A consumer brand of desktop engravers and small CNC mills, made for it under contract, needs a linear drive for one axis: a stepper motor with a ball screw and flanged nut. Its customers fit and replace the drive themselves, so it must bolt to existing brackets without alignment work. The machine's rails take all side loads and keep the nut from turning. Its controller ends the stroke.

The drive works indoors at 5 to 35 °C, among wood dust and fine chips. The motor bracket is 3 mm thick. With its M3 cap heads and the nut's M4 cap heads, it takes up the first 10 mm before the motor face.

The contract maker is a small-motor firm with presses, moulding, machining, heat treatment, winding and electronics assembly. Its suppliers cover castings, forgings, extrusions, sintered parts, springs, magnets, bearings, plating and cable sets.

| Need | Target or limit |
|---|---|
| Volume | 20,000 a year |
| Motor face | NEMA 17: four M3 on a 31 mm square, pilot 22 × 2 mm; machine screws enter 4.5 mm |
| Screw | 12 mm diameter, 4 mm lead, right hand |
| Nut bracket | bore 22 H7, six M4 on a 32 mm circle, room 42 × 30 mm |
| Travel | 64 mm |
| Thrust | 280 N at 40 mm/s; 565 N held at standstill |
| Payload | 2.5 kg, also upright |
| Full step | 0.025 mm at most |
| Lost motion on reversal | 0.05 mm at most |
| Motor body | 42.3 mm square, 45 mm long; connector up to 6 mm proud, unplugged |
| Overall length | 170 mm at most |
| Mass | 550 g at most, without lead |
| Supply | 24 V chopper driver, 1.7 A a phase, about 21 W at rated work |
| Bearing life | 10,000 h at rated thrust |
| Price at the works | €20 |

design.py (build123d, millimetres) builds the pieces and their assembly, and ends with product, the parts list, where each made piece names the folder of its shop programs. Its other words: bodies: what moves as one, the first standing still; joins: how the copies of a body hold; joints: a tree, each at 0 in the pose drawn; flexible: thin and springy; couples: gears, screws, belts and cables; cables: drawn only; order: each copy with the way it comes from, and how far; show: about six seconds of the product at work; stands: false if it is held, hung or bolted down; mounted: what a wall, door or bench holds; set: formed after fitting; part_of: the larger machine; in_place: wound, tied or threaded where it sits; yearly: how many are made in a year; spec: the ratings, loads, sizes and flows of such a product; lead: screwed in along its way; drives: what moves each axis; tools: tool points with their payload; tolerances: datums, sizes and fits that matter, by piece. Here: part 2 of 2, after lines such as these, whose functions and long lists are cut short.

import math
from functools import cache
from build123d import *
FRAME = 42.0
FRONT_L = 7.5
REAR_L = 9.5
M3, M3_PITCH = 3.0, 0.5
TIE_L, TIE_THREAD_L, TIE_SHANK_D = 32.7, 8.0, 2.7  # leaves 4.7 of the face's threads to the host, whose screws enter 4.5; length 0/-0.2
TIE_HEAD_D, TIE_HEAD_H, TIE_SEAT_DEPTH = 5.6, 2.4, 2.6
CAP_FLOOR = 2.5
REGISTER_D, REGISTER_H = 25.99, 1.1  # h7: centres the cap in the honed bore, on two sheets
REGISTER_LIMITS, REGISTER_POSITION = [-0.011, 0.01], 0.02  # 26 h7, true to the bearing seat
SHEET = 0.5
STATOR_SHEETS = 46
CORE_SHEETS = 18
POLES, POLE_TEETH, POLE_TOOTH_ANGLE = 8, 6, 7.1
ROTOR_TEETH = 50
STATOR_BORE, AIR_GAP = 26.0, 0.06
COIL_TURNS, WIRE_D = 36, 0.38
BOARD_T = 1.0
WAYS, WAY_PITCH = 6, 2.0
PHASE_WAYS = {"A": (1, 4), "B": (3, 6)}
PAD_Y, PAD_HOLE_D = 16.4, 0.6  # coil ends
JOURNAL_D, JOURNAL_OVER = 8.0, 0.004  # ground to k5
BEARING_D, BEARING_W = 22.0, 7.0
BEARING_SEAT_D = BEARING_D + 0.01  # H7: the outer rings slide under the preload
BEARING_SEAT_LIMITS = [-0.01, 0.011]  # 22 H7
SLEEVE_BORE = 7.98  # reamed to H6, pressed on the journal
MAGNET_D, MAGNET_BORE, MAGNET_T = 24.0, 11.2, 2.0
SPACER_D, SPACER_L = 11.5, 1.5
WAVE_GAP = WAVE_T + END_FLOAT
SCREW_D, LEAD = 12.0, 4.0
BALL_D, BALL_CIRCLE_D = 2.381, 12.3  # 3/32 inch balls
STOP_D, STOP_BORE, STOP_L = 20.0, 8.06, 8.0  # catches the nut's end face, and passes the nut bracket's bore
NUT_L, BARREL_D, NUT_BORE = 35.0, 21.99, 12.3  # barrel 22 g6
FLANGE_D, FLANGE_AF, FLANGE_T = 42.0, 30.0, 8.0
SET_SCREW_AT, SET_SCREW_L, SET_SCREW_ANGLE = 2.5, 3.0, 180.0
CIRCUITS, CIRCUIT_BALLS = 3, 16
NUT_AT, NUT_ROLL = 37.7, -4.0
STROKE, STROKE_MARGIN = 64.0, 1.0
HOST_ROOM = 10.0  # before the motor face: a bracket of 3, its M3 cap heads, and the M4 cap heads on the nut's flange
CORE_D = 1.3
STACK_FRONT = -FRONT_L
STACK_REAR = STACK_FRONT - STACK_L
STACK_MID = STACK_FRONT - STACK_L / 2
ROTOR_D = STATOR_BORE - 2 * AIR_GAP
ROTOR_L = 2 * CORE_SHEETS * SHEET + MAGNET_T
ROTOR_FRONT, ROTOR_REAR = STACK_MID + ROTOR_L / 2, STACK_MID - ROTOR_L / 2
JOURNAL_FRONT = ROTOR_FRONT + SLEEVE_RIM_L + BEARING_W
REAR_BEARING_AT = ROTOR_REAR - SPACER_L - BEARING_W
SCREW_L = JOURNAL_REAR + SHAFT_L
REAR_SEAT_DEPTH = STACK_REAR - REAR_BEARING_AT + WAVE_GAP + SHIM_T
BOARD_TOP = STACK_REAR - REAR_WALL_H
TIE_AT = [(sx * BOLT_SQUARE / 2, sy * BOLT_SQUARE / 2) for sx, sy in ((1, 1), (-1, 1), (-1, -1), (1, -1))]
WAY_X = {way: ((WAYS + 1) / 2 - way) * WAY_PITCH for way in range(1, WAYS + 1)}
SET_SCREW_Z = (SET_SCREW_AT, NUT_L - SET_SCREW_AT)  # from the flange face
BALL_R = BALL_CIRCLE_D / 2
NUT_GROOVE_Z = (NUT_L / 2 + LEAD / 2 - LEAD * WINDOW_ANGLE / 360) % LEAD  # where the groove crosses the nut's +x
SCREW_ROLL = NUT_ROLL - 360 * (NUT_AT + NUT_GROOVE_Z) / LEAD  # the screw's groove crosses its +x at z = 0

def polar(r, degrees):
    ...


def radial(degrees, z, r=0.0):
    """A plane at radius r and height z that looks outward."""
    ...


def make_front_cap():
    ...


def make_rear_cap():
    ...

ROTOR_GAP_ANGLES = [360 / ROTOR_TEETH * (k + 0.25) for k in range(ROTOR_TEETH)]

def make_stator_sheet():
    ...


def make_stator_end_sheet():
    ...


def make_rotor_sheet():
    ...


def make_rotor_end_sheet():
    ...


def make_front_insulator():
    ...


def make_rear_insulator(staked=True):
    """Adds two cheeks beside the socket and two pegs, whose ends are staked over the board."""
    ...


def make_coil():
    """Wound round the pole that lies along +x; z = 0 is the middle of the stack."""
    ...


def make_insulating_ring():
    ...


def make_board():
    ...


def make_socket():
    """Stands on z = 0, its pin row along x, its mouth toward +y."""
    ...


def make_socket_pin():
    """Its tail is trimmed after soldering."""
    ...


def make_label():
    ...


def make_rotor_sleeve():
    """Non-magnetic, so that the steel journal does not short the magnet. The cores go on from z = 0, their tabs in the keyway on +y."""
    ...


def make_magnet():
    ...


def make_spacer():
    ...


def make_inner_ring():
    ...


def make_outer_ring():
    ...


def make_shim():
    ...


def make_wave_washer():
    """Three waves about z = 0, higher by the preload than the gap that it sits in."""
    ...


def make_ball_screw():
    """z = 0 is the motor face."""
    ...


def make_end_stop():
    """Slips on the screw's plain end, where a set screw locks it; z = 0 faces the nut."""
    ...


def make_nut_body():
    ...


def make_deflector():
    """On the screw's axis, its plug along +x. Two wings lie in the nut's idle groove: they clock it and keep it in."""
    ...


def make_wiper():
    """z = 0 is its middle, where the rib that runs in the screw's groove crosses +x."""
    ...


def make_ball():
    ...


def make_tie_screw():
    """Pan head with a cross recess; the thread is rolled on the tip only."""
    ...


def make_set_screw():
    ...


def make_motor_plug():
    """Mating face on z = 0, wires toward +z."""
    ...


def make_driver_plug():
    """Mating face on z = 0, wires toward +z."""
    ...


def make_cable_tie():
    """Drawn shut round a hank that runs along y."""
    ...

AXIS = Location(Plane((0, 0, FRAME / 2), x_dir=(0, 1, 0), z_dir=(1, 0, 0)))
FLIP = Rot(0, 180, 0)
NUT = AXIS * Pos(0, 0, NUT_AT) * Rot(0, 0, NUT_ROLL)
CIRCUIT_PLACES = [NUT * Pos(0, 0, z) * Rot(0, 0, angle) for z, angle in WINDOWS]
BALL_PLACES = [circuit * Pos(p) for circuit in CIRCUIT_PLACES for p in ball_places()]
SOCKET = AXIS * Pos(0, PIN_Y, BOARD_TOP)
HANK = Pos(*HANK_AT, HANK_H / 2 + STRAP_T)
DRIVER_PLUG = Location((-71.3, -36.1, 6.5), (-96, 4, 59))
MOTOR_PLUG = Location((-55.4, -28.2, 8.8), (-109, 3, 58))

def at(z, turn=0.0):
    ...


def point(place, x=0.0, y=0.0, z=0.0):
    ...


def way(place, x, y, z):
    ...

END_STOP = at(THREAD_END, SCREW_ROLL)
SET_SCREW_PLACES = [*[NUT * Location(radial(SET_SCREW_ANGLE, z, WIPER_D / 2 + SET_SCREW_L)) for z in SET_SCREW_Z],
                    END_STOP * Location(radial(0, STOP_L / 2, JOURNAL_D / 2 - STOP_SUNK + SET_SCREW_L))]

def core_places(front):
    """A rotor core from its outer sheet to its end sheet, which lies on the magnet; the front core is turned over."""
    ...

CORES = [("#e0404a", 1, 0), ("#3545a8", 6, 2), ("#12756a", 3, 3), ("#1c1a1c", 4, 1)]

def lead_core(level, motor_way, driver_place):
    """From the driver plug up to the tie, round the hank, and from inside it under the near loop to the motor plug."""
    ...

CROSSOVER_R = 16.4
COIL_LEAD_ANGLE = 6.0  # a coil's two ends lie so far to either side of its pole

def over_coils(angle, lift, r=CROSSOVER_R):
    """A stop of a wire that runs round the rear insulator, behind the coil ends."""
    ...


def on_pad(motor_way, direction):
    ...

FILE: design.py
def phase_wires(first, start_way, end_way, r):
    """Four coils in series, a quarter turn apart from the pole at the first angle, between two pads of the board."""
    poles = [first + 90 * k for k in range(4)]
    end_angle = math.degrees(math.atan2(PAD_Y, WAY_X[end_way])) + 360
    back = [over_coils(a, WIRE_D, r) for a in range(round(poles[-1]) + 20, round(end_angle) - 10, 20)]
    starts, ends = ([over_coils(a + side * COIL_LEAD_ANGLE, 0, r) for a in poles] for side in (-1, 1))
    return [[on_pad(start_way, 1), starts[0]],
            *[[end, over_coils(a + 45, WIRE_D, r), start] for a, end, start in zip(poles, ends, starts[1:])],
            [ends[-1], *back, on_pad(end_way, -1)]]


if __name__ == "__main__":
    stator_sheet, rotor_sheet, rotor_end_sheet = make_stator_sheet(), make_rotor_sheet(), make_rotor_end_sheet()
    coil, pin, tie_screw = make_coil(), make_socket_pin(), make_tie_screw()
    inner_ring, outer_ring = make_inner_ring(), make_outer_ring()
    deflector, ball, wiper, set_screw = make_deflector(), make_ball(), make_wiper(), make_set_screw()
    stack = [at(STACK_REAR + k * SHEET, 90 * (k - 2)) for k in range(STATOR_SHEETS)]  # each sheet a quarter turn on
    cores = [core_places(front) for front in (False, True)]
    bearings = [at(JOURNAL_FRONT - BEARING_W), at(REAR_BEARING_AT)]
    assembly = Compound(children=[
        at(STACK_FRONT) * make_front_cap(),  # Front cap-1
        at(STACK_REAR) * FLIP * make_rear_cap(),  # Rear cap-1
        *[place * stator_sheet for place in stack[:-1]],  # Stator sheet
        stack[-1] * make_stator_end_sheet(),  # Stator end sheet-1
        at(STACK_FRONT) * make_front_insulator(),  # Front insulator-1
        at(STACK_REAR) * FLIP * make_rear_insulator(),  # Rear insulator-1
        *[at(STACK_MID, 90 + 360 / POLES * k) * coil for k in range(POLES)],  # Coil
        at(BOARD_TOP - BOARD_T) * make_board(),  # Board-1
        SOCKET * make_socket(),  # Socket-1
        *[SOCKET * Pos(x, 0, 0) * pin for x in WAY_X.values()],  # Socket pin
        at(STACK_REAR - REAR_L + CAP_FLOOR) * make_insulating_ring(),  # Insulating ring-1
        at(STACK_REAR - REAR_SEAT_DEPTH) * make_shim(),  # Shim-1
        at(REAR_BEARING_AT - WAVE_GAP / 2) * make_wave_washer(),  # Wave washer-1
        *[place * outer_ring for place in bearings],  # Bearing outer ring
        *[at(STACK_REAR - REAR_L + TIE_SEAT_DEPTH) * Pos(x, y, 0) * FLIP * tie_screw for x, y in TIE_AT],  # Tie screw
        AXIS * Location(radial(180, STACK_MID, FRAME / 2)) * make_label(),  # Label-1
        at(0, SCREW_ROLL) * make_ball_screw(),  # Ball screw-1
        *[place * inner_ring for place in bearings],  # Bearing inner ring
        at(ROTOR_REAR - SPACER_L) * make_spacer(),  # Spacer-1
        at(ROTOR_REAR) * make_rotor_sleeve(),  # Rotor sleeve-1
        *[place * rotor_sheet for core in cores for place in core[:-1]],  # Rotor sheet
        *[core[-1] * rotor_end_sheet for core in cores],  # Rotor end sheet
        at(STACK_MID - MAGNET_T / 2) * make_magnet(),  # Magnet-1
        END_STOP * make_end_stop(),  # End stop-1
        NUT * make_nut_body(),  # Nut body-1
        *[place * deflector for place in CIRCUIT_PLACES],  # Deflector
        *[place * ball for place in BALL_PLACES],  # Ball
        *[NUT * Pos(0, 0, z) * Rot(0, 0, 360 * (z - NUT_GROOVE_Z) / LEAD) * Rot(over, 0, 0) * wiper for z, over in zip(SET_SCREW_Z, (0, 180))],  # Wiper
        *[place * set_screw for place in SET_SCREW_PLACES],  # Set screw
        MOTOR_PLUG * make_motor_plug(),  # Motor plug-1
        DRIVER_PLUG * make_driver_plug(),  # Driver plug-1
        HANK * make_cable_tie(),  # Cable tie-1
    ])


def copies(name, count):
    return [f"{name}-{k + 1}" for k in range(count)]


def chain(names, how):
    return [[a, b, how] for a, b in zip(names, names[1:])]


def put(names, direction, travel):
    return {"put": names if isinstance(names, list) else [names], "from": list(direction), "travel": travel}


def stacked(sheets, direction):
    return [{"put": sheets[:1]}, *[put(sheet, direction, 3) for sheet in sheets[1:]]]


FRONT, REAR = (1, 0, 0), (-1, 0, 0)
STACK = copies("Stator sheet", STATOR_SHEETS - 1) + ["Stator end sheet-1"]
ROTOR_SHEETS = copies("Rotor sheet", 2 * (CORE_SHEETS - 1))
REAR_CORE, FRONT_CORE = ROTOR_SHEETS[: CORE_SHEETS - 1] + ["Rotor end sheet-1"], ROTOR_SHEETS[CORE_SHEETS - 1 :] + ["Rotor end sheet-2"]
COILS, PINS, DEFLECTORS, BALLS = copies("Coil", POLES), copies("Socket pin", WAYS), copies("Deflector", CIRCUITS), copies("Ball", CIRCUITS * CIRCUIT_BALLS)
NUT_REAR_END = HOST_ROOM + STROKE_MARGIN - NUT_AT
HOLDING_TORQUE, RUNNING_TORQUE, TOP_RPM = 0.40, 0.20, 600  # N m at a standstill, and at top speed on 24 V
PHASE_OHMS, PHASE_AMPS = 1.5, 1.7
EFFICIENCY = 0.9
THRUST_PER_TORQUE = 2 * math.pi * EFFICIENCY / LEAD * 1000
HOLDING_THRUST, RUNNING_THRUST = round(HOLDING_TORQUE * THRUST_PER_TORQUE), round(RUNNING_TORQUE * THRUST_PER_TORQUE, -1)
SOCKET_NAME = "JST S6B-PH-K socket, six ways, 2 A"
LEAD_NAME = "four-core motor lead, 26 AWG"


def into_nut(name, place, depth):
    """From its seat toward the axis, then out through the tail."""
    inward = (Vector(place.X, 0, FRAME / 2) - place).normalized()
    return {"put": [name], "path": [list(inward * depth), [NUT_L, 0, 0]]}


product = {
    "name": "Stepper motor with ball screw, NEMA 17, 1204",
    "yearly": 20000,
    "pieces": {
        "Front cap": {"folder": "front_cap", "material": "aluminium A380", "finish": "black paint", "inside": "aluminium",
                      "threads": [{"male": False, "d": M3, "pitch": M3_PITCH, "from": [x, y, 0], "to": [x, y, FRONT_L]} for x, y in TIE_AT]},
        "Rear cap": {"folder": "rear_cap", "material": "aluminium A380", "finish": "black paint", "inside": "aluminium"},
        "Stator sheet": {"folder": "stator_sheet", "material": "electrical steel M400-50A", "finish": "black paint"},
        "Stator end sheet": {"folder": "stator_end_sheet", "material": "electrical steel M400-50A", "finish": "black paint"},
        "Front insulator": {"folder": "front_insulator", "material": "PA6", "finish": "white plastic"},
        "Rear insulator": {"folder": "rear_insulator", "material": "PA6", "finish": "white plastic", "set": True},
        "Coil": {"bought": f"enamelled copper wire {WIRE_D}, {COIL_TURNS} turns, {PHASE_AMPS} A", "material": "copper", "finish": "copper", "grams": 2.5},
        "Board": {"folder": "board", "material": "FR4", "finish": "green plastic"},
        "Socket": {"bought": SOCKET_NAME, "material": "PA6", "finish": "white plastic", "grams": 0.2},
        "Socket pin": {"bought": SOCKET_NAME, "material": "brass C260", "finish": "tin", "grams": 0.02},
        "Insulating ring": {"folder": "insulating_ring", "material": "PET", "finish": "clear"},
        "Wave washer": {"bought": "wave washer for bearing 608, 16.3 x 21.7 x 0.3, 0.8 high", "material": "spring steel", "finish": "blackened steel", "flexible": True, "grams": 0.38},
        "Shim": {"bought": "shim ring DIN 988 16 x 22 x 0.5", "material": "spring steel", "finish": "steel", "grams": 0.69},
        "Bearing outer ring": {"bought": "BEARING 608", "grams": 8.5},  # 12 g a bearing
        "Bearing inner ring": {"bought": "BEARING 608", "grams": 3.5},
        "Tie screw": {"folder": "tie_screw", "material": "cold-heading steel C10C", "finish": "zinc steel",  # set in thread lock
                      "threads": [{"male": True, "d": M3, "pitch": M3_PITCH, "from": [0, 0, -TIE_L], "to": [0, 0, TIE_THREAD_L - TIE_L]}]},
        "Label": {"folder": "label", "material": "PET", "finish": "white plastic"},
        "Ball screw": {"folder": "ball_screw", "material": "steel C45", "finish": "steel"},
        "End stop": {"folder": "end_stop", "material": "aluminium 6061-T6", "finish": "aluminium"},
        "Spacer": {"folder": "spacer", "material": "PA6-GF30", "finish": "black plastic"},
        "Rotor sleeve": {"folder": "rotor_sleeve", "material": "aluminium 6061-T6", "finish": "aluminium"},
        "Rotor sheet": {"folder": "rotor_sheet", "material": "electrical steel M400-50A", "finish": "steel"},
        "Rotor end sheet": {"folder": "rotor_end_sheet", "material": "electrical steel M400-50A", "finish": "steel"},
        "Magnet": {"bought": "ring magnet NdFeB N35SH 24 x 11.2 x 2, magnetised along its axis", "material": "NdFeB", "finish": "nickel", "grams": 5.3},
        "Nut body": {"folder": "nut_body", "material": "case-hardening steel 16MnCr5", "finish": "steel"},
        "Deflector": {"folder": "deflector", "material": "acetal (POM)", "finish": "#e8604a plastic"},
        "Ball": {"bought": f"BALL {BALL_D}"},
        "Wiper": {"folder": "wiper", "material": "PA6", "finish": "#e6dcb4 plastic"},
        "Set screw": {"bought": f"ISO4026 M3x{SET_SCREW_L:g}", "finish": "blackened steel"},
        "Motor plug": {"bought": "JST PHR-6 plug of the " + LEAD_NAME, "material": "PA6", "finish": "white plastic", "grams": 0.4},
        "Driver plug": {"bought": "four-way 2.54 plug of the " + LEAD_NAME, "material": "PA6", "finish": "black plastic", "grams": 0.5},
        "Cable tie": {"bought": "cable tie 2.5 x 100", "material": "PA6", "finish": "white plastic", "grams": 0.2},
    },
    "bodies": {
        "frame": ["Front cap-1"],
        "rotor": ["Ball screw-1", *copies("Bearing inner ring", 2), "Spacer-1", "Rotor sleeve-1", *REAR_CORE, *FRONT_CORE, "Magnet-1", "End stop-1", "Set screw-3"],
        "nut": ["Nut body-1", *DEFLECTORS, *BALLS, *copies("Wiper", 2), *copies("Set screw", 2)],
    },
    "joins": [
        *chain(STACK, "crimp"), *chain(REAR_CORE, "crimp"), *chain(FRONT_CORE, "crimp"),  # each sheet's half-sheared pegs interlock with the next
        *[[sheet, "Rotor sleeve-1", "glue"] for sheet in REAR_CORE + FRONT_CORE],
        ["Magnet-1", REAR_CORE[-1], "glue"], ["Magnet-1", FRONT_CORE[-1], "glue"],
        ["Rotor sleeve-1", "Ball screw-1", "press"],  # wetted with retaining compound for 150 C
        *[[name, "Ball screw-1", "press"] for name in copies("Bearing inner ring", 2)],
        ["Rear insulator-1", "Board-1", "stake"],
        *[[name, "Board-1", "solder"] for name in PINS],
        *[[name, "Nut body-1", "press"] for name in DEFLECTORS],
        ["Label-1", STACK[STATOR_SHEETS // 2], "glue"],  # it sticks to every sheet under it
    ],
    # The journal's fit carries the torque and the screw's pull; registers, bearing seats, bore and rims keep the air gap.
    "tolerances": {
        "Ball screw": {"features": [{"at": [(JOURNAL_D + JOURNAL_OVER) / 2, 0, STACK_MID], "size": "js5"}]},  # 8 k5
        "Rotor sleeve": {"features": [{"at": [SLEEVE_BORE / 2, 0, ROTOR_L / 2], "size": "H6"}]},
        **{cap: {"features": [{"at": [BEARING_SEAT_D / 2, 0, BEARING_W / 2], "size": BEARING_SEAT_LIMITS, "position": REGISTER_POSITION},
                              {"at": [0, 0, -REGISTER_H / 2], "d": REGISTER_D, "size": REGISTER_LIMITS, "position": REGISTER_POSITION}]}
           for cap in ("Front cap", "Rear cap")},
        **{sheet: {"features": [{"at": [*polar(STATOR_BORE / 2, POLE_TOOTH_ANGLE / 2), SHEET / 2], "size": "H6"}]}
           for sheet in ("Stator sheet", "Stator end sheet")},
        **{sheet: {"features": [{"at": [*polar(ROTOR_D / 2, ROTOR_GAP_ANGLES[0] + 180 / ROTOR_TEETH), SHEET / 2], "size": "js6"}]}
           for sheet in ("Rotor sheet", "Rotor end sheet")},
    },
    "joints": [
        {"name": "rotor", "type": "hinge", "on": "frame", "moves": "rotor", "at": point(AXIS, z=STACK_MID), "axis": FRONT},
        # The nut has no guide of its own: the host's carriage keeps it from turning, and its controller ends the stroke. The end stop only catches an overrun
        {"name": "stroke", "type": "slide", "on": "frame", "moves": "nut", "at": point(NUT, z=NUT_L / 2), "axis": FRONT,
         "range": [NUT_REAR_END, NUT_REAR_END + STROKE]},
    ],
    # The rotor drives the nut; the drive is listed at the nut
    "couples": [{"follows": "rotor", "drive": "stroke", "ratio": -360 / LEAD, "between": ["Ball screw-1", BALLS[CIRCUIT_BALLS * 3 // 2]]}],
    # Rated is the thrust in motion; peak is only held, at a standstill. A push of up to 40 N, as the payload's, stays under the preload.
    "drives": [{"joint": "stroke", "by": ["Coil-1", "Magnet-1"], "rated": RUNNING_THRUST, "peak": HOLDING_THRUST, "speed": TOP_RPM * LEAD / 60, "brake": False}],
    "tools": [{"on": "Nut body-1", "at": point(NUT, z=FLANGE_T), "payload_kg": 2.5}],
    # Supply: the host's chopper driver, 12 to 24 V, 1.7 A a phase; its stop button cuts that driver. No brake, encoder or sensor.
    # Phase A: red and black, ways 1 and 4, coils 1, 3, 5, 7. Phase B: green and blue, ways 3 and 6, coils 2, 4, 6, 8.
    # Along a phase the coils are wound clockwise and anticlockwise in turn, since their poles stand 12.5 rotor teeth apart.
    "cables": [
        *[{"d": CORE_D, "finish": f"{colour} plastic", "through": lead_core(level, *ways)} for level, (colour, *ways) in enumerate(CORES)],
        *[{"d": WIRE_D, "finish": "copper", "through": wire} for wire in
          phase_wires(90, *PHASE_WAYS["A"][::-1], CROSSOVER_R - WIRE_D) + phase_wires(135, *PHASE_WAYS["B"][::-1], CROSSOVER_R + WIRE_D)],
    ],
    "order": [
        {"group": "connector", "steps": [{"put": ["Board-1"]}, put(["Socket-1", *PINS], FRONT, 6)]},
        # The die interlocks the sheets. The bore of the whole stack is honed in one pass and its outside painted, before it is wound.
        {"group": "honed stack", "steps": stacked(STACK, FRONT)},
        {"group": "stator", "steps": [
            {"put": ["@honed stack"]},
            put("Front insulator-1", FRONT, 15), put("Rear insulator-1", REAR, 15),
            {"put": COILS, "in_place": "wound"},
            put("@connector", REAR, 10)]},
        {"group": "front core", "steps": stacked(FRONT_CORE, REAR)},
        {"group": "rear core", "steps": stacked(REAR_CORE, FRONT)},
        # Cores and magnet are bonded on the sleeve. Then both rims are ground in one pass, on a mandrel in the sleeve's bore.
        {"group": "ground rotor", "steps": [
            {"put": ["Rotor sleeve-1"]}, *[put(name, REAR, ROTOR_L + 2) for name in ("@front core", "Magnet-1", "@rear core")]]},
        {"group": "shaft", "steps": [
            {"put": ["Ball screw-1"]},
            put(["Bearing inner ring-1", "Bearing outer ring-1"], REAR, 40), put("@ground rotor", REAR, 32),
            put("Spacer-1", REAR, 12), put(["Bearing inner ring-2", "Bearing outer ring-2"], REAR, 10)]},
        {"group": "ball nut", "steps": [
            {"put": ["Nut body-1"]},
            *[into_nut(name, (place * Pos(BALL_R, 0, 0)).position, 5.6) for name, place in zip(DEFLECTORS, CIRCUIT_PLACES)],
            *[into_nut(name, place.position, 3.5) for name, place in zip(BALLS, BALL_PLACES)],  # grease and a mandrel, not drawn, keep them in
            put("Wiper-1", REAR, 8), put("Wiper-2", FRONT, 8),
            put(copies("Set screw", 2), way(NUT, *polar(1, SET_SCREW_ANGLE), 0), 10)]},
        {"put": ["Rear cap-1"]},
        put("Shim-1", FRONT, 12), put("Wave washer-1", FRONT, 12), put("Insulating ring-1", FRONT, 12),
        put("@stator", FRONT, 15), put("@shaft", FRONT, 38), put("Front cap-1", FRONT, SCREW_L + 12),
        put(copies("Tie screw", 4), REAR, TIE_L + 5),
        put("Label-1", (0, -1, 0), 10),
        {**put("@ball nut", FRONT, SCREW_L - NUT_AT + 2), "lead": LEAD, "at": point(NUT)},
        put("End stop-1", FRONT, STOP_L + 5), put("Set screw-3", way(END_STOP, 1, 0, 0), 10),
        put(["Motor plug-1", "Driver plug-1", "Cable tie-1"], (0, 0, 1), 20),
    ],
    "show": [
        {"move": {"stroke": NUT_REAR_END + STROKE}, "seconds": 1.5},
        {"move": {"stroke": NUT_REAR_END}, "seconds": 3},
        {"move": {"stroke": 0}, "seconds": 1.5},
    ],
    "stands": False,
    "mounted": ["Front cap-1"],
    "part_of": "linear axis of a small CNC machine",
    "spec": {
        "grams": 495,  # the sum of the pieces, without the lead
        "volts": 24,
        "watts": round(len(PHASE_WAYS) * PHASE_AMPS**2 * PHASE_OHMS + RUNNING_TORQUE * TOP_RPM * math.pi / 30),  # 8.7 heat the winding, the rest turns the screw
        "work": [{"drive": "rotor", "by": "motor", "out": "stroke", "travel": STROKE, "newtons": RUNNING_THRUST, "rated": RUNNING_TORQUE * 1000}],
        "loads": [{"on": "Nut body-1", "newtons": newtons, "way": direction, "at": point(NUT, z=FLANGE_T)}
                  for newtons in (HOLDING_THRUST, RUNNING_THRUST) for direction in (FRONT, REAR)],
        "mates": [["Front cap-1", "NEMA 17"], ["Nut body-1", "PCD 32"]],
    },
}
